We need an enclosed ball screw linear axis for small machine builders. They hang dispensing heads and light drilling units on it, and today they build their own slides, which clog. I expect about 300 a year. It's a mid-priced product, so cost matters, but it has to last. It always lies flat, never upright. Stroke is 1150 mm with 60 kg on the carriage. Overhanging tooling gives up to 145 N m of pitch or 118 N m of roll. It should run at 200 mm/s, push 600 N all day and 1900 N for short moments, and land within 0.1 mm over any 300 mm. If it runs into its end at full speed, nothing should break.

The customers' cabinets drive a standard 400 W, 220 V servo: 60 mm square flange, 50 mm pilot, 14 mm shaft 30 mm long, body 118 mm long. They want home and both end signals on 24 V NPN inputs. The tooling plate takes four M5 screws on 64 x 92 mm and two 5 mm dowels 92 mm apart. Dust and chips fall from above and must stay out along the whole travel.

The body has to be 105 mm wide, to match the machines' grid. The drive end may go to 125, and fittings may stand out another 40 from the body on one side. Plugs and grease points must all be on that side. The machine's posts are 1500 mm apart. The bed stops 220 mm short of one post, with 120 mm free below its surface there. Some beds can be reached from underneath and some can't. Keep the tooling face within 85 mm of the bed, and the whole thing under 17 kg so that one fitter can lift it in.

# The design

**What the loads ask of the guides and the drive**

The worst overhangs equal 600 N at 242 mm along the travel, or at 197 mm to the side. A push of 1900 N at the tooling face, 42 mm above the screw, adds 80 N m of pitch. The axis lies flat, so it needs no brake. The screw can be driven backwards, so this axis must never be stood upright.

**Fitting 1150 mm of travel between the posts**

The body's length is a sum: bearing block 24, bumper 8.5, spare travel 5, carriage 160, stroke 1150, spare 5, bumper 8.5, far block 17. That makes 1378 mm.

A motor in line is the simplest drive. But 1378 plus a 5 mm end cap and the 118 mm motor is already 1501, before the 30 mm shaft. A motor beside the body would reach at least 52.5 + 60 = 112.5 mm from the middle, and 92.5 is allowed. So the motor folds under the body, where the bed stops. The drive end is then 159 mm long and reaches 99 mm below the bed's surface.

**Keeping chips out without losing length**

Bellows that fold to a tenth of the stroke would take 115 mm at each end, and the axis would pass 1650 mm. I use a stationary steel strip that passes through the carriage. It is 70 mm wide and 0.15 mm thick, and magnets in the side covers hold its edges down. Two acetal ramps lift it 14 mm and sprung acetal shoes lay it down again. Its tightest bend in the carriage has a 55 mm radius: 193,000 x 0.15 / (2 x 55) = 263 MPa on every pass. Its fatigue life has to be tested.

The far end hooks over a lip on the support block. The near end runs through a slot into the belt box, where it is drawn tight by an eye with 10 N. A clamp on the bearing block then holds it.

**Screw: speed against thrust**

A 16 mm screw has a root of about 13 mm. With the carriage at the motor end, 1.22 m lies free between nut and far bearing. Taking the nut as holding the screw straight, whip starts near 60 x 15.4/(2π) x 16.7/1.22² = 1650 rpm. I allow 80%, or 1320 rpm.

- 5 mm lead: 110 mm/s, too slow.
- 20 mm lead: 1.27 x 2π / 0.02 x 0.87 = 347 N, too weak.
- 10 mm lead: 220 mm/s and 690 N. This one does both.

The peak needs 1900 x 0.01 / (2π x 0.87) = 3.5 N m, and the motor gives about 3.8 for short times. Buckling is worst at the far end of the travel, with 1267 mm between the bearing pair and the nut. Even with the nut as a mere pivot, the screw holds 20.2EI/L² = 3.6 kN, 1.9 times the peak. The drive is therefore limited to 1900 N.

A rolled C7 screw errs by about 0.05 mm in 300, so a ground one isn't needed. A preloaded 7001 angular-contact pair takes thrust both ways at the motor end. The far 6000 bearing floats, so the screw can grow.

**Belt drive**

Two 20-tooth HTD 5M pulleys and a 275 mm belt set the shafts 87.5 mm apart, at 1:1. The motor is screwed to a steel nut plate that slides 3.5 mm each way in the motor plate. An M3 screw draws it down with 98 N, which is 49 N in each run of belt. Rated torque pulls 1.27 / 0.0159 = 80 N, so the slack run keeps 9 N. At the peak the pull is about 220 N and the slack run goes loose. That lets teeth jump, so the 98 N must rise to at least 220 N before release, once the motor's allowed shaft load is checked. The peak then has to be tested.

**Guides and carriage**

The screw lies between the rails, level with the tops of the guide blocks. A 36 mm nut housing stacked under the rails would lift the tooling face from 74 to about 110 mm.

With one block on each rail, the pitch would be taken inside a steel body 40 mm long. A second pair 100 mm away turns 145 N m into 725 N per block. Roll is worse: 600 x (197 + 29) / 58 = 2340 N on one rail, and 74.5% of that, 1740 N, on its long block. The peak push adds 400 N, and the block is rated at 7.8 kN.

The carriage is 6061-T6, extruded and then milled. The strip passes between its two load-carrying lands, so each land hangs on an 80 mm long bridge under the strip's arch. I estimate about 100 MPa at the bridge's root and 1.3 mrad of tilt under full pitch. Both are still to be tested.

**Body and end pieces**

Base and side covers are 6063-T6 extrusions. A steel base would weigh about 11 kg instead of 3.8. The rail seats, shoulders and bearing pads are ground to each other. Motor plate and end cap seat on the base and both covers, so all three profiles are finished to 1378 mm within a band of 0.03. A short cover would act as a tie and bow the axis.

Bearing blocks, motor plate, end cap and nut housing are milled from 6061, since 300 a year doesn't pay for casting tools. Lid and belt cover are laser-cut and folded. The small rings are turned.

Running into the end at 220 mm/s brings 0.5 x 60 x 0.22² = 1.5 J, and the drive keeps pushing. If a pair of polyurethane bumpers gives 4.3 mm, the blow is about 2 x (1.5 + 8.2) / 0.0043 = 4.5 kN. The far block's two foot screws can't hold that by friction, so the end cap backs it.

**Wiring and grease on one side**

Three slotted sensors sit in the base's upper T-slot. The limits trip 3 mm past the stroke, 2 mm before the bumpers. Their leads plug into a bought distributor with one M12 connector. The motor's sockets and two grease nipples face the same way. One nipple feeds the nut, the other all four guide blocks. No cable moves. A 4 mm² wire earths the motor to the base.

**Assembly and service**

Rails go on first. Screw, nut, bearings and carriage are joined on the bench, with shims that bring the nut level with the bearings, and slide on as one set. The carriage is run to each end so that the nut centres each bearing block before its screws are tightened. Covers, strip, end cap, shoes and lid follow, then motor, belt and belt cover. The motor pulley is open on one side, so a belt change needs only the cover off and the motor raised.

The base has 22 M5 threads for bolts from below. For closed beds there are 14 countersunk holes, reached with the strip off.

**Check against the brief**

- Stroke 1150 mm: met, with 5 mm spare at each end.
- 60 kg, 145 and 118 N m: guides met, rated at 3.6 times the worst block load with the peak push on top. Carriage strength and tilt to be tested.
- 200 mm/s: met by calculation at 220. Whip to be tested.
- 600 N continuous: 690 by calculation, before the drag of belt, seals and guides, so to be tested. The motor then runs below half its rated speed, which is the price of a slim screw.
- 1900 N peak: screw met. The motor has less than a tenth in hand before drag, so motor, belt and bearing life are to be tested.
- 0.1 mm in 300: to be tested. The screw takes half, and play in belt and nut and the screw's warming add to it.
- End crash: to be tested. The turning screw and rotor add to the blow. The bumpers stand 8.5 mm free and can't be pressed flat, and the 4.3 mm reckoned above already takes half of that. The end cap, its four M4 screws and the screw's buckling under the blow must be worked out first.
- 400 W, 220 V servo and NPN signals: met.
- Chips from above: closed over the whole travel. Sealing to be tested.
- Width: met for the body, 105, and the drive end, 111 over screw heads. Fittings stand 33 mm out on one side; the M12 connector ends at 26, which leaves the cabinet's plug 14. A straight one won't fit. An angled one is to be tested, and if it's too tall the distributor must change.
- Length 1500: met, 1426 over screw heads.
- Room below the bed: met, 99 deep, and 173 long with the loops of the sensor leads. That leaves 47 mm before the post, and the belt cover needs 33 to clear the screw's end.
- Tooling face within 85: met, 74, with the tooling's hole pattern.
- Plugs and grease on one side: met.
- Both kinds of bed: met.
- Mass under 17 kg: met by estimate. My budget was 14 kg and the pieces add up to about 15.
- Mid price: not costed. That takes quotes for 300 a year.
- Lasting: not shown. I need the customers' yearly travel and loads to work out the life of guides, screw, bearings and carriage.

design.py (build123d, millimetres) builds the pieces and their assembly, and ends with product, the parts list, where each made piece names the folder of its shop programs. Its other words: bodies: what moves as one, the first standing still; joins: how the copies of a body hold; joints: a tree, each at 0 in the pose drawn; stops: copies that meet at the end of a range; couples: gears, screws, belts and cables; cables: drawn only; order: each copy with the way it comes from, and how far; show: about six seconds of the product at work; stands: false if it is held, hung or bolted down; mounted: what a wall, door or bench holds; bends: pressed aside as the other moves; carries: the load of its use; yearly: how many are made in a year; spec: the ratings, loads, sizes and flows of such a product; drives: what moves each axis; tools: tool points with their payload; unit: two parts of one bought reducer or screw; tolerances: datums, sizes and fits that matter, by piece. Part 1 of 2:

FILE: design.py
"""Enclosed ball screw axis: 105 wide, 16 x 10 screw, 1150 stroke, 400 W motor folded under the body.

x runs along the travel from the face of the belt cover. Heights count from the underside of the base.
"""

from functools import cache
from math import cos, pi, radians, sin, tan

from build123d import *


# The axis
WIDTH, HEIGHT = 105, 55
STROKE, OVERRUN, LEAD = 1150, 5, 10
PLATE_X, PLATE_T, BODY_L, CAP_T = 29, 12, 1378, 5
BODY_X = PLATE_X + PLATE_T
CAP_X = BODY_X + BODY_L
HOME_X = 143.5  # middle of the carriage at the start of the stroke
SCREW_Z = 32
PULLEY_CENTRES = 87.5
MOTOR_Z = SCREW_Z - PULLEY_CENTRES
SIDE = WIDTH / 2
SIDES = (-1, 1)
UP, DOWN, AHEAD, BACK, FAR, NEAR = (0, 0, 1), (0, 0, -1), (1, 0, 0), (-1, 0, 0), (0, 1, 0), (0, -1, 0)

# Fasteners; set screws and the screws under the covers go in with threadlocker, but those on toothed washers go in dry
PITCH = {3: 0.5, 4: 0.7, 5: 0.8}
CORE = {3: 2.5, 4: 3.3, 5: 4.2}
CLEAR = {3: 3.4, 4: 4.5, 5: 5.5}
COUNTERBORE = {3: 6.5, 4: 8, 5: 9.5}
DOWEL_D, DOWEL_TIGHT, DOWEL_SLIP = 4, 3.98, 4.02  # ISO 2338 m6 pins
POINT_ANGLE, LEAD_IN, BAR_R = 140, 0.5, 1

# Base: its underside, the lowest band of its near side, both ends, seats, shoulders and pads are ground to each other and stay bare
BASE_H, FLOOR_T, WALL_Y = 29, 6.5, 46.8
SEAT_Z, SEAT_Y, UNDERCUT = 8, 21, 0.6  # each rail is pushed out against a shoulder
PAD_Z, PAD_Y, PAD_HOLE_Y = 10, 45.8, 41.5  # the shoulders' tops carry the bearing blocks
T_SLOT_Z, T_MOUTH, T_LIP, T_W, T_DEPTH = (5.5, 21.5), 3.3, 1, 5.8, 4.5  # T-slots for M3
FLUTES, FLUTE_PITCH, FLUTE_W = 4, 1.6, 1.2
# A side cover slides on from the end: its tongue runs in a groove under a barb, and its fork straddles the fin
TONGUE_Y, TONGUE_W, TONGUE_H, TONGUE_TOP, SLIDE_PLAY = 49.7, 1.6, 1.5, 32, 0.15
FIN_Z, BARB_Y, BARB_T, FORK_Y, FORK_Z = 45.5, 50.2, 1.6, 45, 43
MOUNT_THREADS = [(150 + 120 * i, s * PAD_HOLE_Y) for i in range(11) for s in SIDES]  # M5 from below, bolts 10 deep at most
MOUNT_DOWELS, MOUNT_DOWEL_D = [(x, -PAD_HOLE_Y) for x in (210, 1290)], 5  # H7
MOUNT_HOLES = [(220 + 180 * i, s * 14) for i in range(7) for s in SIDES]  # M5 from above, for a bed that is closed underneath
MOUNT_SINK = 11.4  # for ISO 10642 heads
BASE_PORTS = [(s * 29, 4) for s in SIDES]
PORT_DEPTH = 10

# Side covers, magnets and strip
# Motor plate and end cap seat on the base and on both covers, so all three are finished to one length
END_STOCK, LENGTH_BAND = 0.4, 0.03
COVER_WALL, COVER_CHAMFER, COVER_TOP_T = 2, 2, 2.3
GROOVE_Z, GROOVE_W, GROOVE_DEPTH = 47.5, 4, 1.2
RECESS_Y, RECESS_DEPTH = 38.75, 0.5
LIP_Y, LIP_T = 30, 3.1
PORT_Y, PORT_Z, PORT_BOSS, PORT_SLIT = 46.9, 50, 3.6, 1.7
MAGNET_Y, MAGNET_W, MAGNET_T = 33, 3, 1.5
STRIP_W = 70
STRIP_T = 0.15
STRIP_Z = HEIGHT - RECESS_DEPTH
# The strip's tail runs through the motor plate, and is drawn with 10 N by its eye before the clamp is tightened
STRIP_X, EYE_X, EYE_D, STRIP_SLOT_W, STRIP_SLOT_H, STRIP_SLOT_Z = 20, 24.5, 4, 74, 3, 54
ARCH_ANGLE, ARCH_FOOT_R, ARCH_CREST_R, ARCH_FLAT = 26.5, 55, 80, 0.5  # the strip's way through the carriage
ARCH_RISE = (ARCH_FOOT_R + ARCH_CREST_R) * (1 - cos(radians(ARCH_ANGLE))) + ARCH_FLAT * sin(radians(ARCH_ANGLE))
ARCH_HALF = (ARCH_FOOT_R + ARCH_CREST_R) * sin(radians(ARCH_ANGLE)) + ARCH_FLAT * cos(radians(ARCH_ANGLE))
CREST_CENTRE_Z = STRIP_Z + ARCH_RISE - ARCH_CREST_R
HOOK_W, HOOK_R, HOOK_LEG, HOOK_GAP, HOOK_RELIEF = 48, 0.8, 1.7, 0.35, 1.2  # the far end is hemmed to a hook
HOOK_X, HOOK_Z = CAP_X - HOOK_GAP - STRIP_T - HOOK_R, STRIP_Z - HOOK_R
CLAMP_X, CLAMP_Y, CLAMP_L, CLAMP_W, CLAMP_T, STRIP_ADJUST = BODY_X + 4, 18, 50, 7.4, 1.5, 3
END_PORTS = BASE_PORTS + [(s * PORT_Y, PORT_Z) for s in SIDES]

# Guides: size 15 low-profile rails and blocks, M4 on 26 x 26
RAIL_Y, RAIL_X, RAIL_L, RAIL_W, RAIL_H = 29, 70, 1330, 15, 12.5
RAIL_PITCH, RAIL_END, RAIL_SINK = 60, 35, 5.3
SHOULDER_Y = RAIL_Y + RAIL_W / 2
RAIL_HOLES = list(range(RAIL_END, RAIL_L, RAIL_PITCH))
GUIDE_W, GUIDE_H, GUIDE_GAP, GUIDE_HOLES, GUIDE_THREAD, GUIDE_END = 34, 24, 4.5, 26, 6, 8.4
LONG_X, LONG_L, SHORT_X, SHORT_L = -25.5, 56.8, 74.5, 40.1  # from the middle of the carriage
LONG_HOLES = [(a * GUIDE_HOLES / 2, b * GUIDE_HOLES / 2) for a in SIDES for b in SIDES]
SHORT_HOLES = [(0, b * GUIDE_HOLES / 2) for b in SIDES]
INLET_D, INLET_BOSS, INLET_GAP = 1.5, 7, 0.1  # the grease port on top of one end cap
INLETS = [(x, s * RAIL_Y) for x in (LONG_X + (LONG_L - GUIDE_END) / 2, SHORT_X - (SHORT_L - GUIDE_END) / 2) for s in SIDES]

# Carriage, x from its middle
TABLE_L, TABLE_R, TABLE_UNDER, LOAD_Z = 130, 4, 57, 74
LAND_L, LAND_Y, LAND_R, EAR_Z = 100, 40.5, 2, 71
SOLE_Z = SEAT_Z + GUIDE_H
LEDGE_Y, LEDGE_Z, BEAM_Y, BEAM_Z, NECK_Y, TAIL_X, TAIL_Z, TUNNEL_R = 46, 37, 42, 50, 28.5, 95, 53.5, 9
DATUM_Y, DATUM_Z, DATUM_GAP = RAIL_Y - GUIDE_W / 2, 28.5, 0.5  # the near guide blocks bear on this shoulder; the far ones have a gap
# Each land hangs on a bridge that fills the room under the strip's arch, and on a rib beside the strip
BRIDGE_X, BRIDGE_Y, BRIDGE_UNDER, RIB_X, RIB_Z = 40, 38, 55.5, 46, 70.5
WAY_Y, WAY_R, WAY_FILLET, WAY_ANGLE = STRIP_W / 2 + 1, ARCH_CREST_R - 0.8, 2, 35
CHANNEL_Y, CHANNEL_Z, POCKET_R, POCKET_FILLET = 19.2, 56, 5.5, 2
NUT_POCKET_X, NUT_POCKET_Y, NUT_POCKET_Z = 0, 19.5, 50.5
WINDOW_X, WINDOW_END, WINDOW_Y, WINDOW_Z, WINDOW_R = 38.5, 55, 25, 46.5, 4.2  # for the nut's flange
RELIEF_L, RELIEF_W = 7, 45  # clears the retainer while the bumpers give
LOAD_Y, LOAD_PITCH, LOAD_DEPTH, LOAD_DOWEL_D, DOWEL_DEPTH = 46, 64, 10, 5, 7
LOAD_HOLES = [(a * LOAD_PITCH / 2, b * LOAD_Y) for a in SIDES for b in SIDES]
LOAD_DOWELS = [(0, b * LOAD_Y) for b in SIDES]
EAR_HOLES, M3_DEPTH = [(a * 58, b * 46.5) for a in SIDES for b in SIDES], 8
FLAG_HOLES, FLAG_Z, FLAG_DEPTH = (-15, 15), 65, 6
GUIDE_SCREWS = [(x + u, s * RAIL_Y + v) for x, holes in ((LONG_X, LONG_HOLES), (SHORT_X, SHORT_HOLES)) for s in SIDES for u, v in holes]

# Grease ways
# One nipple feeds the ball nut. The other feeds a cross way and two extruded galleries, with a nozzle over each guide block.
GREASE_X, GREASE_Y, GREASE_Z, GREASE_LOW, GREASE_D, GREASE_THREAD = 23, 23, 60.5, 27, 2.5, 6
NIPPLE_X = (GREASE_X, -GREASE_X)  # for the nut, for the guides
GREASE_DEPTH, GREASE_RISE = SIDE - GREASE_Y, GREASE_Z - SOLE_Z
GALLERY_Z, GALLERY_THREAD = 45, 6.5
GALLERY_MOUTHS = [(way, (x, s * RAIL_Y, GALLERY_Z)) for way, x in ((BACK, -TABLE_L / 2), (AHEAD, TAIL_X)) for s in SIDES]
CROSS_MOUTHS = [((0, s, 0), (NIPPLE_X[1], s * BEAM_Y, GALLERY_Z)) for s in SIDES]
RING_BORE, RING_CORD, RING_SEAT_D, RING_SEAT_DEPTH = 2.5, 1.5, 5.8, 1.1  # the O-rings round the nozzles are squeezed 20%

# Lid, ramps and shoes
LID_T, LID_R, LID_GAP, LID_FLANGE_X, LID_FLANGE_W, LID_FLANGE_Z, LID_RELIEF_X = 1.2, 1.2, 0.3, 64.5, 77, 59.5, 61.5
RAMP_X, RAMP_W, RAMP_HOLE_X, RAMP_HOLE_Y, RAMP_SEAT_Z, RAMP_R = 0.25, 38, 14, 7.5, 61.5, ARCH_CREST_R - 0.05
RAMP_HOLES = [(a * RAMP_HOLE_X, b * RAMP_HOLE_Y) for a in SIDES for b in SIDES]
SHOE_X, SHOE_L, SHOE_W, SHOE_TOP, SHOE_GAP = 57, 8.6, 75, 67, 0.1
SHOE_SLOT_Y, SHOE_SLOT_Z, SHOE_SLOT_R, SHOE_PLAY = 43, 60, 2.1, 0.2
SHOE_Z = STRIP_Z + STRIP_T + SHOE_GAP
SHOE_R = ARCH_FOOT_R - STRIP_T - SHOE_GAP
TOE_X, TOE_Z, TOE_NOTCH_W, TOE_NOTCH_X, TOE_NOTCH_R = 67, 57.5, 13, 63, 2.1
SPRING_Y, SPRING_D, SPRING_WIRE, SPRING_POCKET_D, SPRING_SEAT_Z, SPRING_FREE = 25, 4.5, 0.5, 5, 59, 16.5
SPRING_L = EAR_Z - SPRING_SEAT_Z

# Ball nut with a DIN 69051 form B flange, and its housing
SCREW_D, NUT_D, NUT_L, NUT_FLANGE_D, NUT_FLANGE_T, NUT_FLATS, NUT_CIRCLE = 16, 28, 47, 48, 10, 40, 38
NUT_HOLES = [(NUT_CIRCLE / 2 * cos(radians(a)), NUT_CIRCLE / 2 * sin(radians(a))) for a in range(45, 360, 90)]
HOUSING_X, HOUSING_L, HOUSING_W, HOUSING_H, WING_Y, WING_T = 4.5, 36, 38, 36, 40, 9.5
SHIM_T, SHIM_PIN_HOLE = 0.5, 4.3  # picked from 0.4 to 0.6 in steps of 0.02, to bring the nut level with the bearings
NUT_X, WING_TOP = HOUSING_X + HOUSING_L, SOLE_Z - SHIM_T - SCREW_Z
HOUSING_SCREWS, HOUSING_SINK, HOUSING_THREAD = [(x, s * 34.5) for x in (10, 35) for s in SIDES], 4, 9.5  # from below
HOUSING_DOWELS, HOUSING_PIN = [(29, s * 24) for s in SIDES], 5
M5_DEPTH = 12

# Bearing blocks
# A tenon under each lies between the shoulders that the rails bear on, with the play to centre the block on the screw.
FOOT_Y, FOOT_Z, WAIST_Y, WAIST_Z, TOWER_Y, TOP_Y, CORNER_R = 46, 22, 32, 28.5, 37, 25, 4.2
TENON_Z, TENON_PLAY, TENON_LEAD = 8.5, 0.4, 1
TENON_Y = SHOULDER_Y - TENON_PLAY / 2
FIXED_L, FIXED_SCREWS = 24, (5, 19)
SUPPORT_L, SUPPORT_SCREW = 17, 5.5  # the end cap backs it against the bumpers' blow
HOOK_LIP_T, HOOK_GROOVE_W, HOOK_GROOVE_DEPTH = 1.3, 3, 3  # the support block's lip for the strip
SUPPORT_X = CAP_X - SUPPORT_L
FOOT_SCREWS = [(x, s * PAD_HOLE_Y) for x in (*(BODY_X + x for x in FIXED_SCREWS), SUPPORT_X + SUPPORT_SCREW) for s in SIDES]
SPIGOT_D, SPIGOT_L, SPIGOT_PLAY, SHOULDER_D, SHOULDER_L = 32, 3, 0.04, 21, 4
PLATE_SCREWS, PLATE_SINK, PLATE_DEPTH = [(s * 26, z) for s in SIDES for z in (17, 39)], 5.5, 11
FIXED_BEARING, FAR_BEARING = (12, 28, 8), (10, 26, 8)  # 7001 and 6000: bore, outside, width
BEARING_X, FAR_BEARING_X = BODY_X + SHOULDER_L, SUPPORT_X + 2
RETAINER_X = BEARING_X + 2 * FIXED_BEARING[2]
RETAINER_D, RETAINER_T, RETAINER_NOSE, RETAINER_PLAY, RETAINER_BORE, RETAINER_CIRCLE, M4_DEPTH = 44, 4, 4.4, 0.1, 19, 36, 9
RETAINER_HOLES = [(RETAINER_CIRCLE / 2 * cos(radians(a)), RETAINER_CIRCLE / 2 * sin(radians(a))) for a in range(45, 360, 90)]
SPACER_D, SPACER_BORE, SPACER_L = 17, 12.1, 7
SEAL_D, SEAL_W, BLOCK_SEAL_DEPTH, RETAINER_SEAL_DEPTH = 23, 3, 3.5, 4.5  # a shaft seal on each spacer
LOCKNUT_FLATS, LOCKNUT_L, LOCKNUT_CHAMFER, LOCKNUT_THREAD, LOCKNUT_PITCH = 22, 8, 1.5, 12, 1
LOCKNUT_X = BEARING_X - SPACER_L - LOCKNUT_L
# Polyurethane, 95 Shore A: a pair stops 60 kg from 220 mm/s against the peak thrust within 4.3 of its 8.5 free length
BUMPER_D, BUMPER_HOLE, BUMPER_L, BUMPER_DEPTH = 14, 13.5, 15, 6.5
BUMPERS = [(s * 28.5, 41.5) for s in SIDES]

# Belt drive: HTD 5M
TEETH, TOOTH_PITCH, PULLEY_D, GROOVE_R, TOOTH_DEPTH, TIP_R = 20, 5, 30.7, 1.6, 2.2, 0.4
PULLEY_X, PULLEY_L, FLANGE_D, FLANGE_T, FLANGE_BORE, FLANGE_FIT, FLANGE_LEAD = 8, 20, 36, 2, 22, 0.07, 0.3
BELT_W, BELT_BACK, BELT_TOOTH_R, BELT_TOOTH_H = 15, 1.5, 1.45, 2.05
SCREW_END = (10, 3, 1.8, 1.4, 14)  # shaft, key width, depth in the shaft and in the hub, key length, to DIN 6885
MOTOR_END = (14, 5, 3, 2.3, 25)
SHAFT_X, SHAFT_END_X, CLIP_GROOVE_D = PULLEY_X - 1, FAR_BEARING_X + 12, 8

# Motor: 60 frame, pilot 50, holes on a 70 circle
MOTOR_W, MOTOR_L, MOTOR_FLANGE_T, MOTOR_SEAMS, MOTOR_SHAFT_L = 60, 118, 7, (92, 96.5), 30
MOTOR_TIP_X = BODY_X - MOTOR_SHAFT_L
MOTOR_KEY_X = MOTOR_TIP_X + 1 + MOTOR_END[4] / 2
MOTOR_FLAT, MOTOR_FLUTE, PILOT_D, PILOT_L, MOTOR_CIRCLE = 18, 20.3, 50, 3, 70
MOTOR_HOLE = MOTOR_CIRCLE / 2 * cos(radians(45))
MOTOR_HOLES = [(a * MOTOR_HOLE, b * MOTOR_HOLE) for a in SIDES for b in SIDES]
MOTOR_SOCKETS, SOCKET_W, SOCKET_H, SOCKET_WALL = [(68, 22, 2), (99, 16, 4)], 18, 9, 2.5  # power and encoder: place, length, pairs of pins
# The motor is screwed to a nut plate that slides in a pocket; a screw in the motor plate's lower edge draws it down
TENSION_TRAVEL, PILOT_PLAY, NUT_PLATE_W, NUT_PLATE_T, NUT_PLATE_R, NUT_PLATE_BORE = 3.5, 0.2, 62, 6, 6, 40
SLIDE_DEPTH, SLIDE_GAP, TENSION_SINK = 8, 0.2, 3.5
TENSION_X = SLIDE_DEPTH - NUT_PLATE_T / 2

# Motor plate and belt cover
BOX_TOP, BOX_BOTTOM, PLATE_CHAMFER = 64, -99, 3
BOX_T, BOX_R, BOX_SIDE_DEPTH, BOX_GAP, BOX_RELIEF = 1.5, 1, 40, 0.2, 0.5
BOX_SCREW_X, BOX_SCREW_Z, BOX_SLOT = 34, (44, -77), 3

# Sensors, their distributor and the earth wire on the far side
FLAG_T, FLAG_R, FLAG_W, FLAG_TOP, FLAG_KNEE_Z, FLAG_ANGLE, FLAG_END_Z, BLADE_X, BLADE_Z = 1, 1, 38, 69.5, 58, 30, 30, -8, 41
SENSOR_REACH, SENSOR_HOLES, SENSOR_EAR_T, SENSOR_BELOW, LIMIT_RUN = 7, 19, 4, 6.5, 3
FLAG_SET = SENSOR_REACH - FLAG_T / 2  # how far the blade stands out
SENSOR_X = (HOME_X + BLADE_X - LIMIT_RUN, HOME_X + FLAG_W / 2, HOME_X + STROKE + FLAG_W / 2 + LIMIT_RUN)
SLOT_NUT_L, SLOT_NUT_W, SLOT_NUT_T = 26, 5.5, 3
SLOT_COVER_X, SLOT_COVER_L = 250, 1000  # keeps the far sensor's lead in the lower T-slot
HUB_X, HUB_L, HUB_W, HUB_T, HUB_HOLES, HUB_EAR_T, HUB_NUT_L = 84.5, 83, 20, 15, 74, 4, 81
HUB_PORTS, HUB_TRUNK = [26.5 - 12 * i for i in range(4)], -24.5  # M8 and M12, from its middle
PLUG_THREAD, PLUG_NECK, PLUG_DROP = 5, 13, 18
BASE_EARTH, MOTOR_EARTH_X = (100, PAD_HOLE_Y), 30
LUG_T, LUG_L, LUG_BARREL, WASHER_T = 0.8, 14, 5, 0.5

ON_FLOOR = (Align.CENTER, Align.CENTER, Align.MIN)
HANGING = (Align.CENTER, Align.CENTER, Align.MAX)


# Modelling aids

def facing(way, point):
    """A place whose z points that way; its x is the axis' y, or the axis' x where it can be."""
    return Plane(point, x_dir=FAR if way[0] else AHEAD, z_dir=way).location


def outline(corners):
    """A sketch through corners (u, v), or (u, v, radius) where one is rounded."""
    with BuildSketch() as sketch:
        Polygon(*[c[:2] for c in corners], align=None)
        for radius in sorted({c[2] for c in corners if len(c) > 2}):
            spots = [Vector(c[:2]) for c in corners if c[2:] == (radius,)]
            fillet([v for v in sketch.vertices() if any((Vector(v) - s).length < 1e-6 for s in spots)], radius)
    return sketch.sketch


def mirrored(half):
    """The corners of one side, carried on round the other."""
    return half + [(-c[0], *c[1:]) for c in reversed(half)]


def span(u0, u1, v0, v1, radius=0):
    """The corners of a rectangle."""
    return [(u, v, radius) if radius else (u, v) for u, v in ((u0, v0), (u1, v0), (u1, v1), (u0, v1))]


def turned(corners):
    """A body of revolution about z through corners (radius, z)."""
    with BuildPart() as part:
        revolve(Plane.XZ * outline(corners), Axis.Z)
    return part.part


def point_length(d):
    return d / 2 / tan(radians(POINT_ANGLE / 2))


def core_depth(m, depth):
    """How deep the tap drill goes for a blind thread."""
    return depth + 3 * PITCH[m]


def plain(d, depth):
    """A through or flat-bottomed hole."""
    return turned(span(0, d / 2, -depth, 0))


def drilled(d, depth):
    return turned([(0, 0), (0, -depth - point_length(d)), (d / 2, -depth), (d / 2, 0)])


def tapped(m, depth):
    """A blind thread at its major diameter, with the core hole under it."""
    r, end = CORE[m] / 2, core_depth(m, depth)
    return turned([(0, 0), (0, -end - point_length(CORE[m])), (r, -end), (r, -depth), (m / 2, -depth), (m / 2, 0)])


def reamed(d, depth):
    """A blind reamed hole, with the pilot hole under it."""
    pilot, end = round(d - 0.2, 1), depth + 1
    return turned([(0, 0), (0, -end - point_length(pilot)), (pilot / 2, -end), (pilot / 2, -depth), (d / 2, -depth), (d / 2, 0)])


def seat(d, depth, lead=LEAD_IN):
    """A bore with a lead-in or a countersink."""
    return turned([(0, 0), (0, -depth), (d / 2, -depth), (d / 2, -lead), (d / 2 + lead, 0)])


def holes(shape, way, points):
    """Sinks a hole at each point of a face that looks that way."""
    with Locations(*[facing(way, p) for p in points]):
        add(shape, mode=Mode.SUBTRACT)


def prism(plane, corners, start, end, mode=Mode.ADD):
    """Extrudes an outline between two offsets of a plane."""
    extrude(plane.offset(start) * outline(corners), end - start, dir=plane.z_dir, mode=mode)


def bend_section(u, v, du, dv, radius, t):
    """A quarter ring about (u, v), in the quadrant (du, dv)."""
    with BuildSketch() as sketch:
        with Locations((u, v)):
            Circle(radius + t)
            Circle(radius, mode=Mode.SUBTRACT)
        with Locations((u + du * (radius + t), v + dv * (radius + t))):
            Rectangle(2 * (radius + t), 2 * (radius + t), mode=Mode.INTERSECT)
    return sketch.sketch


def bend(plane, section, start, end):
    extrude(plane.offset(start) * section, end - start, dir=plane.z_dir)


# Sections (y, height)

def base_section(stock=0):
    """The base; the extrusion has stock on all that is ground."""
    def t_slot(z):
        lower = [(SIDE, T_MOUTH / 2, 0.4), (SIDE - T_LIP, T_MOUTH / 2), (SIDE - T_LIP, T_W / 2), (SIDE - T_DEPTH, T_W / 2, 0.4)]
        return [(c[0], z - c[1], *c[2:]) for c in lower] + [(c[0], z + c[1], *c[2:]) for c in reversed(lower)]

    def half(edge):
        band = [sum(T_SLOT_Z) / 2 + (i - (FLUTES - 1) / 2) * FLUTE_PITCH for i in range(FLUTES)]
        flutes = [c for z in band for c in ((SIDE, z - FLUTE_W / 2), (SIDE - FLUTE_W / 2, z), (SIDE, z + FLUTE_W / 2))]
        inner, outer, root = TONGUE_Y - TONGUE_W / 2 - SLIDE_PLAY, TONGUE_Y + TONGUE_W / 2 + SLIDE_PLAY, BASE_H - TONGUE_H - SLIDE_PLAY
        barb, y = TONGUE_TOP + 2 * SLIDE_PLAY, SHOULDER_Y
        return [(edge, -stock, 0.4), (edge, T_SLOT_Z[0] - T_MOUTH / 2, 0.4), *t_slot(T_SLOT_Z[0])[1:], *flutes, *t_slot(T_SLOT_Z[1]), (SIDE, BASE_H, 0.4),
                (outer, BASE_H), (outer, root), (inner, root), (inner, barb), (BARB_Y, barb, 0.4), (BARB_Y, barb + BARB_T, 0.4), (inner, barb + 2 * BARB_T),
                (inner, FIN_Z, 0.4), (WALL_Y, FIN_Z, 0.4), (WALL_Y, PAD_Z - 0.5, 0.4), (PAD_Y, PAD_Z - 0.5), (PAD_Y, PAD_Z + stock), (y - stock, PAD_Z + stock),
                (y - stock, SEAT_Z + UNDERCUT), (y + UNDERCUT, SEAT_Z + UNDERCUT), (y + UNDERCUT, SEAT_Z - UNDERCUT),
                (y - 2 * UNDERCUT, SEAT_Z - UNDERCUT), (y - 2 * UNDERCUT, SEAT_Z + stock), (SEAT_Y, SEAT_Z + stock), (SEAT_Y, FLOOR_T, 1)]

    return half(SIDE) + [(-c[0], *c[1:]) for c in reversed(half(SIDE + stock))]


def cover_section():
    """A side cover, without its screw port."""
    low, high, inside = GROOVE_Z - GROOVE_W / 2, GROOVE_Z + GROOVE_W / 2, SIDE - COVER_WALL
    m0, m1 = MAGNET_Y - MAGNET_W / 2 - 0.1, MAGNET_Y + MAGNET_W / 2 + 0.1
    tongue, fork, crotch = TONGUE_Y - TONGUE_W / 2, WALL_Y - SLIDE_PLAY, FIN_Z + SLIDE_PLAY
    return [(SIDE, BASE_H, 0.4), (SIDE, low), (SIDE - GROOVE_DEPTH, low), (SIDE - GROOVE_DEPTH, high), (SIDE, high),
            (SIDE, HEIGHT - COVER_CHAMFER), (SIDE - COVER_CHAMFER, HEIGHT), (RECESS_Y, HEIGHT), (RECESS_Y - RECESS_DEPTH, STRIP_Z),
            (m1, STRIP_Z), (m1, STRIP_Z - MAGNET_T), (m0, STRIP_Z - MAGNET_T), (m0, STRIP_Z), (LIP_Y, STRIP_Z, 0.4),
            (LIP_Y, STRIP_Z - LIP_T, 0.4), (m1 + 1.5, STRIP_Z - LIP_T), (m1 + 3, HEIGHT - COVER_TOP_T),
            (PORT_Y - PORT_BOSS, HEIGHT - COVER_TOP_T, 1), (PORT_Y - PORT_BOSS, PORT_Z - PORT_BOSS + 1, 1), (FORK_Y, crotch),
            (FORK_Y, FORK_Z, 0.4), (fork, FORK_Z, 0.4), (fork, crotch), (tongue, crotch), (tongue, FORK_Z), (inside, FORK_Z - TONGUE_W),
            (inside, TONGUE_TOP), (tongue, TONGUE_TOP, 0.4), (tongue, BASE_H - TONGUE_H, 0.4), (inside, BASE_H - TONGUE_H, 0.4), (inside, BASE_H)]


def cover_profile():
    with BuildSketch() as sketch:
        add(outline(cover_section()))
        with Locations((PORT_Y, PORT_Z)):
            Circle(CORE[4] / 2, mode=Mode.SUBTRACT)
            Rectangle(PORT_BOSS + 0.5, PORT_SLIT, align=(Align.MAX, Align.CENTER), mode=Mode.SUBTRACT)
    return sketch.sketch


def carriage_profile(stock=0):
    """The carriage; the extrusion has stock on the sole, its shoulders, the lands and the ramps' channel."""
    def half(shoulder):
        return [(shoulder - LEAD_IN, DATUM_Z), (shoulder + stock, DATUM_Z + LEAD_IN + stock), (shoulder + stock, SOLE_Z - stock),
                (LEDGE_Y, SOLE_Z - stock), (LEDGE_Y, LEDGE_Z, 0.5), (BEAM_Y, LEDGE_Z, 0.5), (BEAM_Y, BEAM_Z, 1), (NECK_Y, BEAM_Z, 1.5),
                (NECK_Y, BRIDGE_UNDER, 2), (BRIDGE_Y, BRIDGE_UNDER), (LAND_Y, TABLE_UNDER), (SIDE, TABLE_UNDER), (SIDE, LOAD_Z + stock),
                (LAND_Y, LOAD_Z + stock), (LAND_Y, RIB_Z), (CHANNEL_Y - stock, RIB_Z), (CHANNEL_Y - stock, CHANNEL_Z + stock)]

    with BuildSketch() as sketch:
        add(outline(half(DATUM_Y - DATUM_GAP) + [(-c[0], *c[1:]) for c in reversed(half(DATUM_Y))]))
        with Locations((0, SCREW_Z - TUNNEL_R)):
            SlotCenterToCenter(2 * TUNNEL_R, 2 * TUNNEL_R, rotation=90, mode=Mode.SUBTRACT)
        with Locations(*[(s * RAIL_Y, GALLERY_Z) for s in SIDES]):
            Circle(CORE[5] / 2, mode=Mode.SUBTRACT)
    return sketch.sketch


def block_section(bottom):
    """A bearing block: waisted for the heads of its feet's screws, wide at the bumpers, narrow between the covers' lips."""
    return mirrored([(FOOT_Y, bottom), (FOOT_Y, FOOT_Z, 1), (WAIST_Y, FOOT_Z, CORNER_R), (WAIST_Y, WAIST_Z, CORNER_R), (TOWER_Y, WAIST_Z + TOWER_Y - WAIST_Y, 1),
                     (TOWER_Y, BEAM_Z, 1), (TOP_Y + STRIP_Z - BEAM_Z, BEAM_Z, CORNER_R), (TOP_Y, STRIP_Z, 1)])


PLATE_SECTION = mirrored([(SIDE - PLATE_CHAMFER, BOX_BOTTOM), (SIDE, BOX_BOTTOM + PLATE_CHAMFER), (SIDE, BOX_TOP - PLATE_CHAMFER), (SIDE - PLATE_CHAMFER, BOX_TOP)])
CAP_SECTION = mirrored([(SIDE, 0), (SIDE, HEIGHT - COVER_CHAMFER), (SIDE - COVER_CHAMFER, HEIGHT)])


def housing_section():
    """The nut housing about the screw's axis; its wings are level with the guide blocks."""
    y, z = HOUSING_W / 2, HOUSING_H / 2
    return mirrored([(y, -z), (y, WING_TOP - WING_T), (WING_Y, WING_TOP - WING_T), (WING_Y, WING_TOP), (y, WING_TOP), (y, z)])


def tenon_outline(length):
    """Seen from above, with a lead-in at each corner."""
    half = [(0, TENON_Y - TENON_LEAD), (TENON_LEAD, TENON_Y), (length - TENON_LEAD, TENON_Y), (length, TENON_Y - TENON_LEAD)]
    return half + [(x, -y) for x, y in reversed(half)]


def nut_plate_outline(gap=0, travel=0):
    """The nut plate, or the pocket that it slides in."""
    a = NUT_PLATE_W / 2 + gap
    return span(-a, a, -a - travel, a + travel, NUT_PLATE_R + gap)


def rail_section(play=0):
    y = RAIL_W / 2 + play
    return mirrored([(y, -play), (y, 4.5), (y - 2, 6.5), (y - 2, 8), (y, 10), (y, RAIL_H - 0.7 + play), (y - 0.7, RAIL_H + play)])


# Body

def make_base():
    with BuildPart() as part:
        prism(Plane.YZ, base_section(), 0, BODY_L)
        holes(plain(4, SEAT_Z), UP, [(RAIL_X - BODY_X + x, s * RAIL_Y, SEAT_Z) for x in RAIL_HOLES for s in SIDES])
        holes(plain(5, PAD_Z), UP, [(x - BODY_X, y, PAD_Z) for x, y in FOOT_SCREWS])
        holes(plain(5, PAD_Z), DOWN, [(*p, 0) for p in MOUNT_THREADS])
        holes(plain(MOUNT_DOWEL_D, PAD_Z), DOWN, [(*p, 0) for p in MOUNT_DOWELS])
        holes(plain(4, PAD_Z), DOWN, [(BASE_EARTH[0] - BODY_X, BASE_EARTH[1], 0)])
        holes(seat(CLEAR[5], FLOOR_T, (MOUNT_SINK - CLEAR[5]) / 2), UP, [(*p, FLOOR_T) for p in MOUNT_HOLES])
        for x, way in ((0, BACK), (BODY_L, AHEAD)):
            holes(tapped(4, PORT_DEPTH), way, [(x, *p) for p in BASE_PORTS])
    return part.part


def make_side_cover():
    with BuildPart() as part:
        extrude(Plane.YZ * cover_profile(), BODY_L / 2, both=True)
        for end, way in ((-1, BACK), (1, AHEAD)):
            holes(plain(4, PORT_DEPTH), way, [(end * BODY_L / 2, PORT_Y, PORT_Z)])
    return part.part


def make_end_cap():
    with BuildPart() as part:
        prism(Plane.YZ, CAP_SECTION, 0, CAP_T)
        holes(plain(CLEAR[4], CAP_T), AHEAD, [(CAP_T, *p) for p in END_PORTS])
    return part.part


def make_motor_plate():
    with BuildPart() as part:
        prism(Plane.YZ, PLATE_SECTION, 0, PLATE_T)
        with BuildSketch(Plane.YZ):
            with Locations((0, MOTOR_Z)):
                SlotCenterToCenter(2 * TENSION_TRAVEL, PILOT_D + PILOT_PLAY, rotation=90)
                with Locations(*MOTOR_HOLES):
                    SlotCenterToCenter(2 * TENSION_TRAVEL, CLEAR[5], rotation=90)
            with Locations((0, STRIP_SLOT_Z)):
                SlotOverall(STRIP_SLOT_W, STRIP_SLOT_H)
        extrude(amount=PLATE_T, mode=Mode.SUBTRACT)
        prism(Plane.YZ.shift_origin((0, 0, MOTOR_Z)), nut_plate_outline(SLIDE_GAP, TENSION_TRAVEL), 0, SLIDE_DEPTH, Mode.SUBTRACT)
        holes(plain(CLEAR[3], MOTOR_Z - BOX_BOTTOM), DOWN, [(TENSION_X, 0, BOX_BOTTOM)])
        holes(plain(COUNTERBORE[3], TENSION_SINK), DOWN, [(TENSION_X, 0, BOX_BOTTOM)])
        holes(seat(SPIGOT_D, PLATE_T), AHEAD, [(PLATE_T, 0, SCREW_Z)])
        holes(plain(CLEAR[5], PLATE_T), BACK, [(0, *p) for p in PLATE_SCREWS])
        holes(plain(COUNTERBORE[5], PLATE_SINK), BACK, [(0, *p) for p in PLATE_SCREWS])
        holes(plain(CLEAR[4], PLATE_T), BACK, [(0, *p) for p in END_PORTS])
        for s, way in ((-1, NEAR), (1, FAR)):
            holes(tapped(3, M3_DEPTH), way, [(BOX_SCREW_X - PLATE_X, s * SIDE, z) for z in BOX_SCREW_Z])
    return part.part


def make_belt_cover():
    y, top, bottom = SIDE - BOX_R, BOX_TOP - BOX_T - BOX_R, BOX_BOTTOM + BOX_T + BOX_R  # where the bends begin
    x, lap, e = BOX_T + BOX_R, BOX_R - BOX_GAP, BOX_RELIEF
    with BuildPart() as part:
        prism(Plane.YZ, mirrored([(y - e, bottom), (y - e, bottom + e), (y, bottom + e), (y, top - e), (y - e, top - e), (y - e, top)]), 0, BOX_T)
        for s in SIDES:
            bend(Plane.XY, bend_section(x, s * y, -1, s, BOX_R, BOX_T), bottom + e, top - e)
            prism(Plane.XZ, [(x, bottom + e), (x + e, bottom + e), (x + e, bottom - lap), (BOX_SIDE_DEPTH, bottom - lap),
                             (BOX_SIDE_DEPTH, top + lap), (x + e, top + lap), (x + e, top - e), (x, top - e)], s * SIDE, s * (SIDE + BOX_T))
        for s, z in ((-1, bottom), (1, top)):
            bend(Plane.XZ, bend_section(x, z, -1, s, BOX_R, BOX_T), e - y, y - e)
            prism(Plane.XY, [(x, e - y), (x + e, e - y), (x + e, -y - lap), (PLATE_X - BOX_GAP, -y - lap),
                             (PLATE_X - BOX_GAP, y + lap), (x + e, y + lap), (x + e, y - e), (x, y - e)], z + s * BOX_R, z + s * (BOX_R + BOX_T))
        with BuildSketch(Plane.XZ):
            with Locations(*[(BOX_SCREW_X, z) for z in BOX_SCREW_Z]):
                SlotCenterToCenter(BOX_SLOT, CLEAR[3])
        extrude(amount=SIDE + BOX_T, both=True, mode=Mode.SUBTRACT)
    return part.part


def make_bar(length, width, t, pitch, d):
    """A flat bar with two holes."""
    with BuildPart() as part:
        with BuildSketch():
            RectangleRounded(length, width, BAR_R)
            with GridLocations(pitch, 0, 2, 1):
                Circle(d / 2, mode=Mode.SUBTRACT)
        extrude(amount=t)
    return part.part


def make_nut_plate():
    with BuildPart() as part:
        prism(Plane.XY, nut_plate_outline(), 0, NUT_PLATE_T)
        holes(plain(NUT_PLATE_BORE, NUT_PLATE_T), UP, [(0, 0, NUT_PLATE_T)])
        holes(plain(5, NUT_PLATE_T), UP, [(*p, NUT_PLATE_T) for p in MOTOR_HOLES])
        holes(plain(3, NUT_PLATE_W / 2), NEAR, [(0, -NUT_PLATE_W / 2, NUT_PLATE_T / 2)])
    return part.part


# Carriage

def land_outline(s):
    x = LAND_L / 2
    return [(-x, s * SIDE), (-x, s * LAND_Y, LAND_R), (x, s * LAND_Y, LAND_R), (x, s * SIDE)]


def end_pocket(x, y):
    """Opens the carriage from x to its end for the strip and a shoe; the fillet eases the bridges' root."""
    with BuildPart() as part:
        prism(Plane.XY, span(x, 2 * TAIL_X, -y, y, POCKET_R), TAIL_Z, LOAD_Z)
        fillet(part.edges().group_by(Axis.Z)[0], POCKET_FILLET)
    return part.part


def make_carriage():
    end, crest = TABLE_L / 2, Axis((0, 0, CREST_CENTRE_Z), FAR)
    with BuildPart() as part:
        extrude(Plane.YZ.offset(-end) * carriage_profile(), end + TAIL_X, dir=AHEAD)
        with BuildSketch(Plane.XY.offset(TAIL_Z)):
            Rectangle(3 * TAIL_X, 2 * WIDTH)
            RectangleRounded(TABLE_L, WIDTH, TABLE_R, mode=Mode.SUBTRACT)
        extrude(amount=LOAD_Z - TAIL_Z, mode=Mode.SUBTRACT)
        with BuildSketch(Plane.XY.offset(EAR_Z)):
            Rectangle(3 * TAIL_X, 2 * WIDTH)
            for s in SIDES:
                add(outline(land_outline(s)), mode=Mode.SUBTRACT)
        extrude(amount=LOAD_Z - EAR_Z, mode=Mode.SUBTRACT)
        way = Plane.YZ * outline(span(-WAY_Y, WAY_Y, CREST_CENTRE_Z + WAY_R, LOAD_Z + ARCH_RISE, WAY_FILLET))
        revolve(way.rotate(crest, -WAY_ANGLE), crest, 2 * WAY_ANGLE, mode=Mode.SUBTRACT)
        for pocket in (end_pocket(BRIDGE_X, WAY_Y), end_pocket(RIB_X, LAND_Y)):
            with PolarLocations(0, 2):
                add(pocket, mode=Mode.SUBTRACT)
        for s in SIDES:
            x = SHOE_L / 2 + SHOE_PLAY
            prism(Plane.XY, span(s * SHOE_X - x, s * SHOE_X + x, -SHOE_SLOT_Y, SHOE_SLOT_Y, SHOE_SLOT_R), SHOE_SLOT_Z, LOAD_Z, Mode.SUBTRACT)
        prism(Plane.XY, span(-TAIL_X, RELIEF_L - end, -RELIEF_W / 2, RELIEF_W / 2, WINDOW_R), DATUM_Z, TAIL_Z, Mode.SUBTRACT)
        for x, y, z in ((NUT_POCKET_X, NUT_POCKET_Y, NUT_POCKET_Z), (WINDOW_X, WINDOW_Y, WINDOW_Z), (WINDOW_X, NUT_POCKET_Y, CHANNEL_Z)):
            prism(Plane.XY, span(x, WINDOW_END, -y, y, WINDOW_R), DATUM_Z, z, Mode.SUBTRACT)
        holes(plain(CLEAR[4], LEDGE_Z - SOLE_Z), UP, [(*p, LEDGE_Z) for p in GUIDE_SCREWS])
        holes(plain(COUNTERBORE[4], LOAD_Z - LEDGE_Z), UP, [(*p, LOAD_Z) for p in GUIDE_SCREWS])
        holes(tapped(5, LOAD_DEPTH), UP, [(*p, LOAD_Z) for p in LOAD_HOLES])
        holes(reamed(LOAD_DOWEL_D, DOWEL_DEPTH), UP, [(*p, LOAD_Z) for p in LOAD_DOWELS])
        holes(tapped(3, M3_DEPTH), UP, [(*p, EAR_Z) for p in EAR_HOLES])
        holes(tapped(3, M3_DEPTH), UP, [(*p, CHANNEL_Z) for p in RAMP_HOLES])
        holes(tapped(4, HOUSING_THREAD), DOWN, [(*p, SOLE_Z) for p in HOUSING_SCREWS])
        holes(reamed(DOWEL_SLIP, DOWEL_DEPTH), DOWN, [(*p, SOLE_Z) for p in HOUSING_DOWELS])
        for s, way in ((-1, NEAR), (1, FAR)):
            holes(tapped(3, FLAG_DEPTH), way, [(x, s * SIDE, FLAG_Z) for x in FLAG_HOLES])
        holes(tapped(4, GREASE_THREAD), FAR, [(x, SIDE, GREASE_Z) for x in NIPPLE_X])
        holes(drilled(GREASE_D, GREASE_DEPTH), FAR, [(x, SIDE, GREASE_Z) for x in NIPPLE_X])
        holes(drilled(GREASE_D, GREASE_RISE), DOWN, [(x, GREASE_Y, SOLE_Z) for x in NIPPLE_X])
        holes(plain(3, GREASE_THREAD), DOWN, [(NIPPLE_X[1], GREASE_Y, SOLE_Z)])
        holes(plain(CORE[5], 2 * BEAM_Y), FAR, [(NIPPLE_X[1], BEAM_Y, GALLERY_Z)])
        for way, mouth in GALLERY_MOUTHS + CROSS_MOUTHS:
            holes(plain(5, GALLERY_THREAD), way, [mouth])
        holes(plain(INLET_D, GALLERY_Z - SOLE_Z), DOWN, [(*p, SOLE_Z) for p in INLETS])
        holes(plain(RING_SEAT_D, RING_SEAT_DEPTH), DOWN, [(*p, SOLE_Z) for p in INLETS])
    return part.part


def make_nut_housing():
    with BuildPart() as part:
        prism(Plane.YZ, housing_section(), HOUSING_X, NUT_X)
        holes(seat(NUT_D, HOUSING_L), AHEAD, [(NUT_X, 0, 0)])
        holes(tapped(5, M5_DEPTH), AHEAD, [(NUT_X, *p) for p in NUT_HOLES])
        holes(plain(CLEAR[4], WING_T), UP, [(*p, WING_TOP) for p in HOUSING_SCREWS])
        holes(plain(COUNTERBORE[4], HOUSING_SINK), DOWN, [(*p, WING_TOP - WING_T) for p in HOUSING_SCREWS])
        holes(reamed(DOWEL_TIGHT, HOUSING_PIN), UP, [(*p, WING_TOP) for p in HOUSING_DOWELS])
        holes(drilled(GREASE_D, SCREW_Z + WING_TOP - GREASE_LOW), UP, [(GREASE_X, GREASE_Y, WING_TOP)])
        holes(plain(GREASE_D, WING_Y), FAR, [(GREASE_X, WING_Y, GREASE_LOW - SCREW_Z)])
        holes(plain(3, GREASE_THREAD), FAR, [(GREASE_X, WING_Y, GREASE_LOW - SCREW_Z)])
    return part.part


SHIM_OUTLINE = span(HOUSING_X, NUT_X, NUT_POCKET_Y, WING_Y, BAR_R)
SHIM_HOLES = [(x, y, d) for d, spots in ((CLEAR[4], HOUSING_SCREWS), (SHIM_PIN_HOLE, HOUSING_DOWELS), (GREASE_D, [(GREASE_X, GREASE_Y)])) for x, y in spots if y > 0]


def make_housing_shim():
    with BuildPart() as part:
        prism(Plane.XY, SHIM_OUTLINE, 0, SHIM_T)
        for x, y, d in SHIM_HOLES:
            holes(plain(d, SHIM_T), UP, [(x, y, SHIM_T)])
    return part.part


def lid_outline(flange_x):
    """The lid from above, with its end flanges cut off at flange_x."""
    x, y = LAND_L / 2 + LID_GAP, LAND_Y - LID_GAP
    quarter = [(x, y, LAND_R + LID_GAP), (x, SIDE), (TABLE_L / 2, SIDE, TABLE_R), (TABLE_L / 2, LAND_Y), (LID_RELIEF_X, LAND_Y), (LID_RELIEF_X, LID_FLANGE_W / 2), (flange_x, LID_FLANGE_W / 2)]
    return mirrored(quarter + [(c[0], -c[1], *c[2:]) for c in reversed(quarter)])


def make_lid():
    x = LID_FLANGE_X - LID_T - LID_R
    with BuildPart() as part:
        prism(Plane.XY, lid_outline(x), 0, LID_T)
        for s in SIDES:
            bend(Plane.XZ, bend_section(s * x, -LID_R, s, 1, LID_R, LID_T), -LID_FLANGE_W / 2, LID_FLANGE_W / 2)
            prism(Plane.YZ, span(-LID_FLANGE_W / 2, LID_FLANGE_W / 2, LID_FLANGE_Z - EAR_Z, -LID_R), s * (x + LID_R), s * LID_FLANGE_X)
        holes(plain(CLEAR[3], LID_T), UP, [(*p, LID_T) for p in EAR_HOLES])
    return part.part


def make_strip_ramp():
    with BuildPart() as part:
        with BuildSketch(Plane.XZ):
            add(outline(span(RAMP_X, BRIDGE_X, 0, ARCH_RISE)))
            with Locations((0, CREST_CENTRE_Z - CHANNEL_Z)):
                Circle(RAMP_R, mode=Mode.INTERSECT)
        extrude(amount=RAMP_W / 2, both=True)
        spots = [(RAMP_HOLE_X, s * RAMP_HOLE_Y, ARCH_RISE) for s in SIDES]
        holes(plain(CLEAR[3], ARCH_RISE), UP, spots)
        holes(plain(COUNTERBORE[3], ARCH_RISE + CHANNEL_Z - RAMP_SEAT_Z), UP, spots)
    return part.part


def make_strip_shoe():
    x0, x1, y = SHOE_X - SHOE_L / 2, SHOE_X + SHOE_L / 2, SHOE_SLOT_Y - SHOE_PLAY
    with BuildPart() as part:
        with BuildSketch(Plane.XZ):
            with Locations((ARCH_HALF, SHOE_Z + SHOE_R)):
                Circle(SHOE_R)
            add(outline(span(ARCH_HALF, TOE_X, SHOE_Z, SHOE_TOP)))
            add(outline([(x0, SHOE_Z), (TOE_X, SHOE_Z), (TOE_X, TOE_Z), (x1, TOE_Z), (x1, SHOE_SLOT_Z), (x0, SHOE_SLOT_Z)]), mode=Mode.INTERSECT)
        extrude(amount=SHOE_W / 2, both=True)
        prism(Plane.XY, span(x0, x1, -y, y, SHOE_SLOT_R), SHOE_SLOT_Z, SHOE_TOP)
        prism(Plane.XY, span(TOE_NOTCH_X, TOE_X + TOE_NOTCH_W, -TOE_NOTCH_W / 2, TOE_NOTCH_W / 2, TOE_NOTCH_R), SHOE_Z, TOE_Z, Mode.SUBTRACT)
        holes(plain(SPRING_POCKET_D, SHOE_TOP - SPRING_SEAT_Z), UP, [(SHOE_X, s * SPRING_Y, SHOE_TOP) for s in SIDES])
    return part.part


def make_shoe_spring():
    return turned(span(SPRING_D / 2 - SPRING_WIRE, SPRING_D / 2, 0, SPRING_L))


def flag_outline():
    """Seen from the side: the leg that is screwed to the carriage, and the blade that passes through the sensors."""
    x = FLAG_W / 2
    return [(c[0], c[1], FLAG_R) for c in ((x, FLAG_TOP), (-x, FLAG_TOP), (-x, BLADE_Z), (BLADE_X, BLADE_Z), (BLADE_X, FLAG_END_Z), (x, FLAG_END_Z))]


def make_flag():
    y, t, r = FLAG_SET, FLAG_T, FLAG_R
    low, shift = FLAG_KNEE_Z - y / tan(radians(FLAG_ANGLE)), t * tan(radians(FLAG_ANGLE / 2))
    with BuildPart() as part:
        prism(Plane.YZ, [(0, FLAG_TOP), (0, FLAG_KNEE_Z, r + t), (y, low, r), (y, FLAG_END_Z),
                         (y + t, FLAG_END_Z), (y + t, low + shift, r + t), (t, FLAG_KNEE_Z + shift, r), (t, FLAG_TOP)], -FLAG_W / 2, FLAG_W / 2)
        prism(Plane.XZ, flag_outline(), -y - t, 0, Mode.INTERSECT)
        holes(plain(CLEAR[3], t), FAR, [(u, t, FLAG_Z) for u in FLAG_HOLES])
    return part.part

# Strip

def make_sealing_strip():
    end, y = HOOK_X, HOOK_W / 2
    with BuildPart() as part:
        with BuildSketch(Plane.XZ):
            with BuildLine():
                for lift in (0, STRIP_T):
                    path = Line((STRIP_X, STRIP_Z + lift), (HOME_X - ARCH_HALF, STRIP_Z + lift))
                    path = JernArc(path @ 1, path % 1, ARCH_FOOT_R - lift, ARCH_ANGLE)
                    path = PolarLine(path @ 1, ARCH_FLAT, ARCH_ANGLE)
                    path = JernArc(path @ 1, path % 1, ARCH_CREST_R + lift, -2 * ARCH_ANGLE)
                    path = PolarLine(path @ 1, ARCH_FLAT, -ARCH_ANGLE)
                    path = JernArc(path @ 1, path % 1, ARCH_FOOT_R - lift, ARCH_ANGLE)
                    Line(path @ 1, (end, STRIP_Z + lift))
                for x in (STRIP_X, end):
                    Line((x, STRIP_Z), (x, STRIP_Z + STRIP_T))
            make_face()
        extrude(amount=STRIP_W / 2, both=True)
        for s in SIDES:
            prism(Plane.XY, span(end - HOOK_RELIEF, end, s * y, s * (y + HOOK_RELIEF)), STRIP_Z, HEIGHT, Mode.SUBTRACT)
        for s in (1, -1):
            bend(Plane.XZ, bend_section(end, HOOK_Z, 1, s, HOOK_R, STRIP_T), -y, y)
        prism(Plane.XY, span(end - HOOK_LEG, end, -y, y), HOOK_Z - HOOK_R - STRIP_T, HOOK_Z - HOOK_R)
        with BuildSketch(Plane.XY.offset(STRIP_Z)):
            with Locations(*[(CLAMP_X, s * CLAMP_Y) for s in SIDES]):
                SlotCenterToCenter(2 * STRIP_ADJUST, CLEAR[3])
            with Locations((EYE_X, 0)):
                Circle(EYE_D / 2)
        extrude(amount=STRIP_T, mode=Mode.SUBTRACT)
    return part.part


def make_strip_clamp():
    return make_bar(CLAMP_L, CLAMP_W, CLAMP_T, 2 * CLAMP_Y, CLEAR[3])


# Screw supports

def make_fixed_block():
    with BuildPart() as part:
        prism(Plane.YZ, block_section(PAD_Z), 0, FIXED_L)
        prism(Plane.XY, tenon_outline(FIXED_L), TENON_Z, PAD_Z)
        r = (SPIGOT_D - SPIGOT_PLAY) / 2
        with Locations(facing(BACK, (0, 0, SCREW_Z))):
            add(turned([(0, 0), (r, 0), (r, SPIGOT_L - LEAD_IN), (r - LEAD_IN, SPIGOT_L), (0, SPIGOT_L)]))
        holes(plain(SHOULDER_D, FIXED_L + SPIGOT_L), AHEAD, [(FIXED_L, 0, SCREW_Z)])
        holes(seat(FIXED_BEARING[1], FIXED_L - SHOULDER_L), AHEAD, [(FIXED_L, 0, SCREW_Z)])
        holes(seat(SEAL_D, BLOCK_SEAL_DEPTH), BACK, [(-SPIGOT_L, 0, SCREW_Z)])
        holes(tapped(4, M4_DEPTH), AHEAD, [(FIXED_L, y, SCREW_Z + z) for y, z in RETAINER_HOLES])
        holes(seat(BUMPER_HOLE, BUMPER_DEPTH), AHEAD, [(FIXED_L, *p) for p in BUMPERS])
        holes(tapped(5, PLATE_DEPTH), BACK, [(0, *p) for p in PLATE_SCREWS])
        holes(plain(CLEAR[5], FOOT_Z - PAD_Z), UP, [(x, s * PAD_HOLE_Y, FOOT_Z) for x in FIXED_SCREWS for s in SIDES])
        holes(tapped(3, M3_DEPTH), UP, [(CLAMP_X - BODY_X, s * CLAMP_Y, STRIP_Z) for s in SIDES])
    return part.part


def make_support_block():
    lip, under = HOOK_X - SUPPORT_X, STRIP_Z - HOOK_LIP_T
    with BuildPart() as part:
        prism(Plane.YZ, block_section(PAD_Z), 0, SUPPORT_L)
        prism(Plane.XY, tenon_outline(SUPPORT_L), TENON_Z, PAD_Z)
        prism(Plane.XZ, span(lip, SUPPORT_L, under, HEIGHT), -SIDE, SIDE, Mode.SUBTRACT)
        prism(Plane.XZ, span(lip - HOOK_GROOVE_DEPTH, SUPPORT_L, under - HOOK_GROOVE_W, under), -SIDE, SIDE, Mode.SUBTRACT)
        holes(seat(FAR_BEARING[1], SUPPORT_L), BACK, [(0, 0, SCREW_Z)])
        holes(seat(BUMPER_HOLE, BUMPER_DEPTH), BACK, [(0, *p) for p in BUMPERS])
        holes(plain(CLEAR[5], FOOT_Z - PAD_Z), UP, [(SUPPORT_SCREW, s * PAD_HOLE_Y, FOOT_Z) for s in SIDES])
    return part.part


def make_retainer():
    nose, rim, top, c = (FIXED_BEARING[1] - RETAINER_PLAY) / 2, RETAINER_D / 2, RETAINER_NOSE + RETAINER_T, LEAD_IN
    with BuildPart() as part:
        add(turned([(RETAINER_BORE / 2, 0), (nose - c, 0), (nose, c), (nose, RETAINER_NOSE), (rim, RETAINER_NOSE), (rim, top), (RETAINER_BORE / 2, top)]))
        holes(seat(SEAL_D, RETAINER_SEAL_DEPTH), DOWN, [(0, 0, 0)])
        holes(plain(CLEAR[4], RETAINER_T), UP, [(*p, top) for p in RETAINER_HOLES])
    return part.part


def make_spacer():
    """The chamfered end goes through the seal, toward the bearing."""
    bore, r = SPACER_BORE / 2, SPACER_D / 2
    return turned([(bore, 0), (r, 0), (r, SPACER_L - 2 * LEAD_IN), (r - LEAD_IN, SPACER_L), (bore, SPACER_L)])


def make_locknut():
    r, c, bore = LOCKNUT_FLATS / 2 - LEAD_IN, LOCKNUT_CHAMFER, LOCKNUT_THREAD / 2
    with BuildPart() as part:
        with BuildSketch():
            RegularPolygon(LOCKNUT_FLATS / 2, 6, major_radius=False)
        extrude(amount=LOCKNUT_L)
        add(turned([(bore, 0), (r, 0), (r + 2 * c, c), (r + 2 * c, LOCKNUT_L - c), (r, LOCKNUT_L), (bore, LOCKNUT_L)]), mode=Mode.INTERSECT)
        holes(plain(3, LOCKNUT_FLATS / 2), FAR, [(0, LOCKNUT_FLATS / 2, LOCKNUT_L / 2)])
    return part.part


def make_bumper():
    return turned(span(0, BUMPER_D / 2, 0, BUMPER_L))


# Belt drive

def pulley_teeth():
    with BuildSketch() as sketch:
        Circle(PULLEY_D / 2)
        with PolarLocations(PULLEY_D / 2 - TOOTH_DEPTH + GROOVE_R + TOOTH_DEPTH, TEETH):
            SlotCenterToCenter(2 * TOOTH_DEPTH, 2 * GROOVE_R, mode=Mode.SUBTRACT)
        fillet([v for v in sketch.vertices() if abs(Vector(v).length - PULLEY_D / 2) < 1e-6], TIP_R)
    return sketch.sketch


def make_pulley(shaft_end, spigot):
    """One flange is part of the pulley; a second one is pressed onto the spigot, if there is one."""
    bore, key, _, hub_depth, _ = shaft_end
    r, c, teeth_end = (FLANGE_BORE + FLANGE_FIT) / 2, FLANGE_LEAD, PULLEY_L - FLANGE_T
    length = PULLEY_L if spigot else teeth_end
    with BuildPart() as part:
        Cylinder(FLANGE_D / 2, FLANGE_T, align=ON_FLOOR)
        extrude(Plane.XY.offset(FLANGE_T) * pulley_teeth(), teeth_end - FLANGE_T, dir=UP)
        if spigot:
            add(turned([(0, teeth_end), (r, teeth_end), (r, length - c), (r - c, length), (0, length)]))
        holes(seat(bore, length), UP, [(0, 0, length)])
        holes(seat(bore, FLANGE_T), DOWN, [(0, 0, 0)])
        prism(Plane.XY, span(0, bore / 2 + hub_depth, -key / 2, key / 2), 0, length, Mode.SUBTRACT)
        holes(plain(3, PULLEY_D / 2), AHEAD, [(PULLEY_D / 2, 0, PULLEY_L / 2)])
        holes(plain(3, PULLEY_D / 2), FAR, [(0, PULLEY_D / 2, PULLEY_L / 2)])
    return part.part


def make_screw_pulley():
    return make_pulley(SCREW_END, spigot=True)


def make_motor_pulley():
    """Open toward the cover, so that the belt slips on and off."""
    return make_pulley(MOTOR_END, spigot=False)


def make_pulley_flange():
    return turned(span(FLANGE_BORE / 2, FLANGE_D / 2, 0, FLANGE_T))


# Slot nuts

def make_slot_nut():
    return make_bar(SLOT_NUT_L, SLOT_NUT_W, SLOT_NUT_T, SENSOR_HOLES, 3)


def make_distributor_nut():
    return make_bar(HUB_NUT_L, SLOT_NUT_W, SLOT_NUT_T, HUB_HOLES, 3)


# Bought parts, to their catalogue sizes

def hex_socket(z, flats, depth):
    prism(Plane.XY, [(flats / 2 / cos(pi / 6) * cos(i * pi / 3), flats / 2 / cos(pi / 6) * sin(i * pi / 3)) for i in range(6)], z - depth, z, Mode.SUBTRACT)


def shank(m, length):
    return [(0, -length), (0.38 * m, -length), (m / 2, 0.12 * m - length), (m / 2, 0)]


@cache
def make_cap_screw(m, length):
    r, key = {3: (2.75, 2.5), 4: (3.5, 3), 5: (4.25, 4)}[m]
    with BuildPart() as part:
        add(turned([*shank(m, length), (r, 0), (r, 0.9 * m), (r - 0.1 * m, m), (0, m)]))
        hex_socket(m, key, 0.55 * m)
    return part.part


@cache
def make_button_screw(m, length):
    r, h, key = 0.95 * m, 0.55 * m, {3: 2, 4: 2.5, 5: 3}[m]
    with BuildPart() as part:
        with BuildSketch(Plane.XZ):
            with BuildLine():
                Polyline((0.4 * r, h), (0, h), *shank(m, length), (r, 0), (r, 0.15 * h))
                RadiusArc((r, 0.15 * h), (0.4 * r, h), -1.2 * r)
            make_face()
        revolve(axis=Axis.Z)
        hex_socket(h, key, 0.6 * h)
    return part.part


@cache
def make_set_screw(m, length):
    with BuildPart() as part:
        add(turned([*shank(m, length), (0, 0)]))
        hex_socket(0, m / 2, m / 2)
    return part.part


@cache
def make_dowel(length):
    r, c = DOWEL_D / 2, 0.4
    return turned([(0, 0), (r - c, 0), (r, c), (r, length - c), (r - c, length), (0, length)])


def make_ring(bearing, outer):
    bore, outside, width = bearing
    split = bore / 2 + 0.16 * (outside - bore)
    if not outer:
        return turned(span(bore / 2, split, 0, width))
    r, c, shield = outside / 2, 0.3, outside / 2 - 0.13 * (outside - bore)
    face = [(split + 0.05, c), (shield, c), (shield, 0), (r - c, 0), (r, c)]
    return turned(face + [(u, width - z) for u, z in reversed(face)])


def make_shaft_seal():
    """Its back at z = 0; the rubber case and the lip are drawn a little into their seats."""
    r, lip = SEAL_D / 2 + 0.05, SPACER_D / 2 - 0.1
    return turned([(lip + 0.4, 0), (r, 0), (r, SEAL_W), (r - 1.1, SEAL_W), (r - 1.1, 1), (lip + 1, 1), (lip + 0.8, SEAL_W - 0.3), (lip, SEAL_W - 0.6)])


def make_port_ring():
    with BuildPart() as part:
        Torus((RING_BORE + RING_CORD) / 2, RING_CORD / 2)
    return part.part


def make_clip():
    with BuildPart() as part:
        Cylinder(8, 1, align=ON_FLOOR)
        Cylinder(CLIP_GROOVE_D / 2, 1, align=ON_FLOOR, mode=Mode.SUBTRACT)
        prism(Plane.XY, [(0, -3.3), (3, -3.3), (9, -4.2), (9, 4.2), (3, 3.3), (0, 3.3)], 0, 1, Mode.SUBTRACT)
    return part.part


def make_rail():
    with BuildPart() as part:
        prism(Plane.YZ, rail_section(), 0, RAIL_L)
        holes(plain(CLEAR[4], RAIL_H), UP, [(x, 0, RAIL_H) for x in RAIL_HOLES])
        holes(plain(7.5, RAIL_SINK), UP, [(x, 0, RAIL_H) for x in RAIL_HOLES])
    return part.part
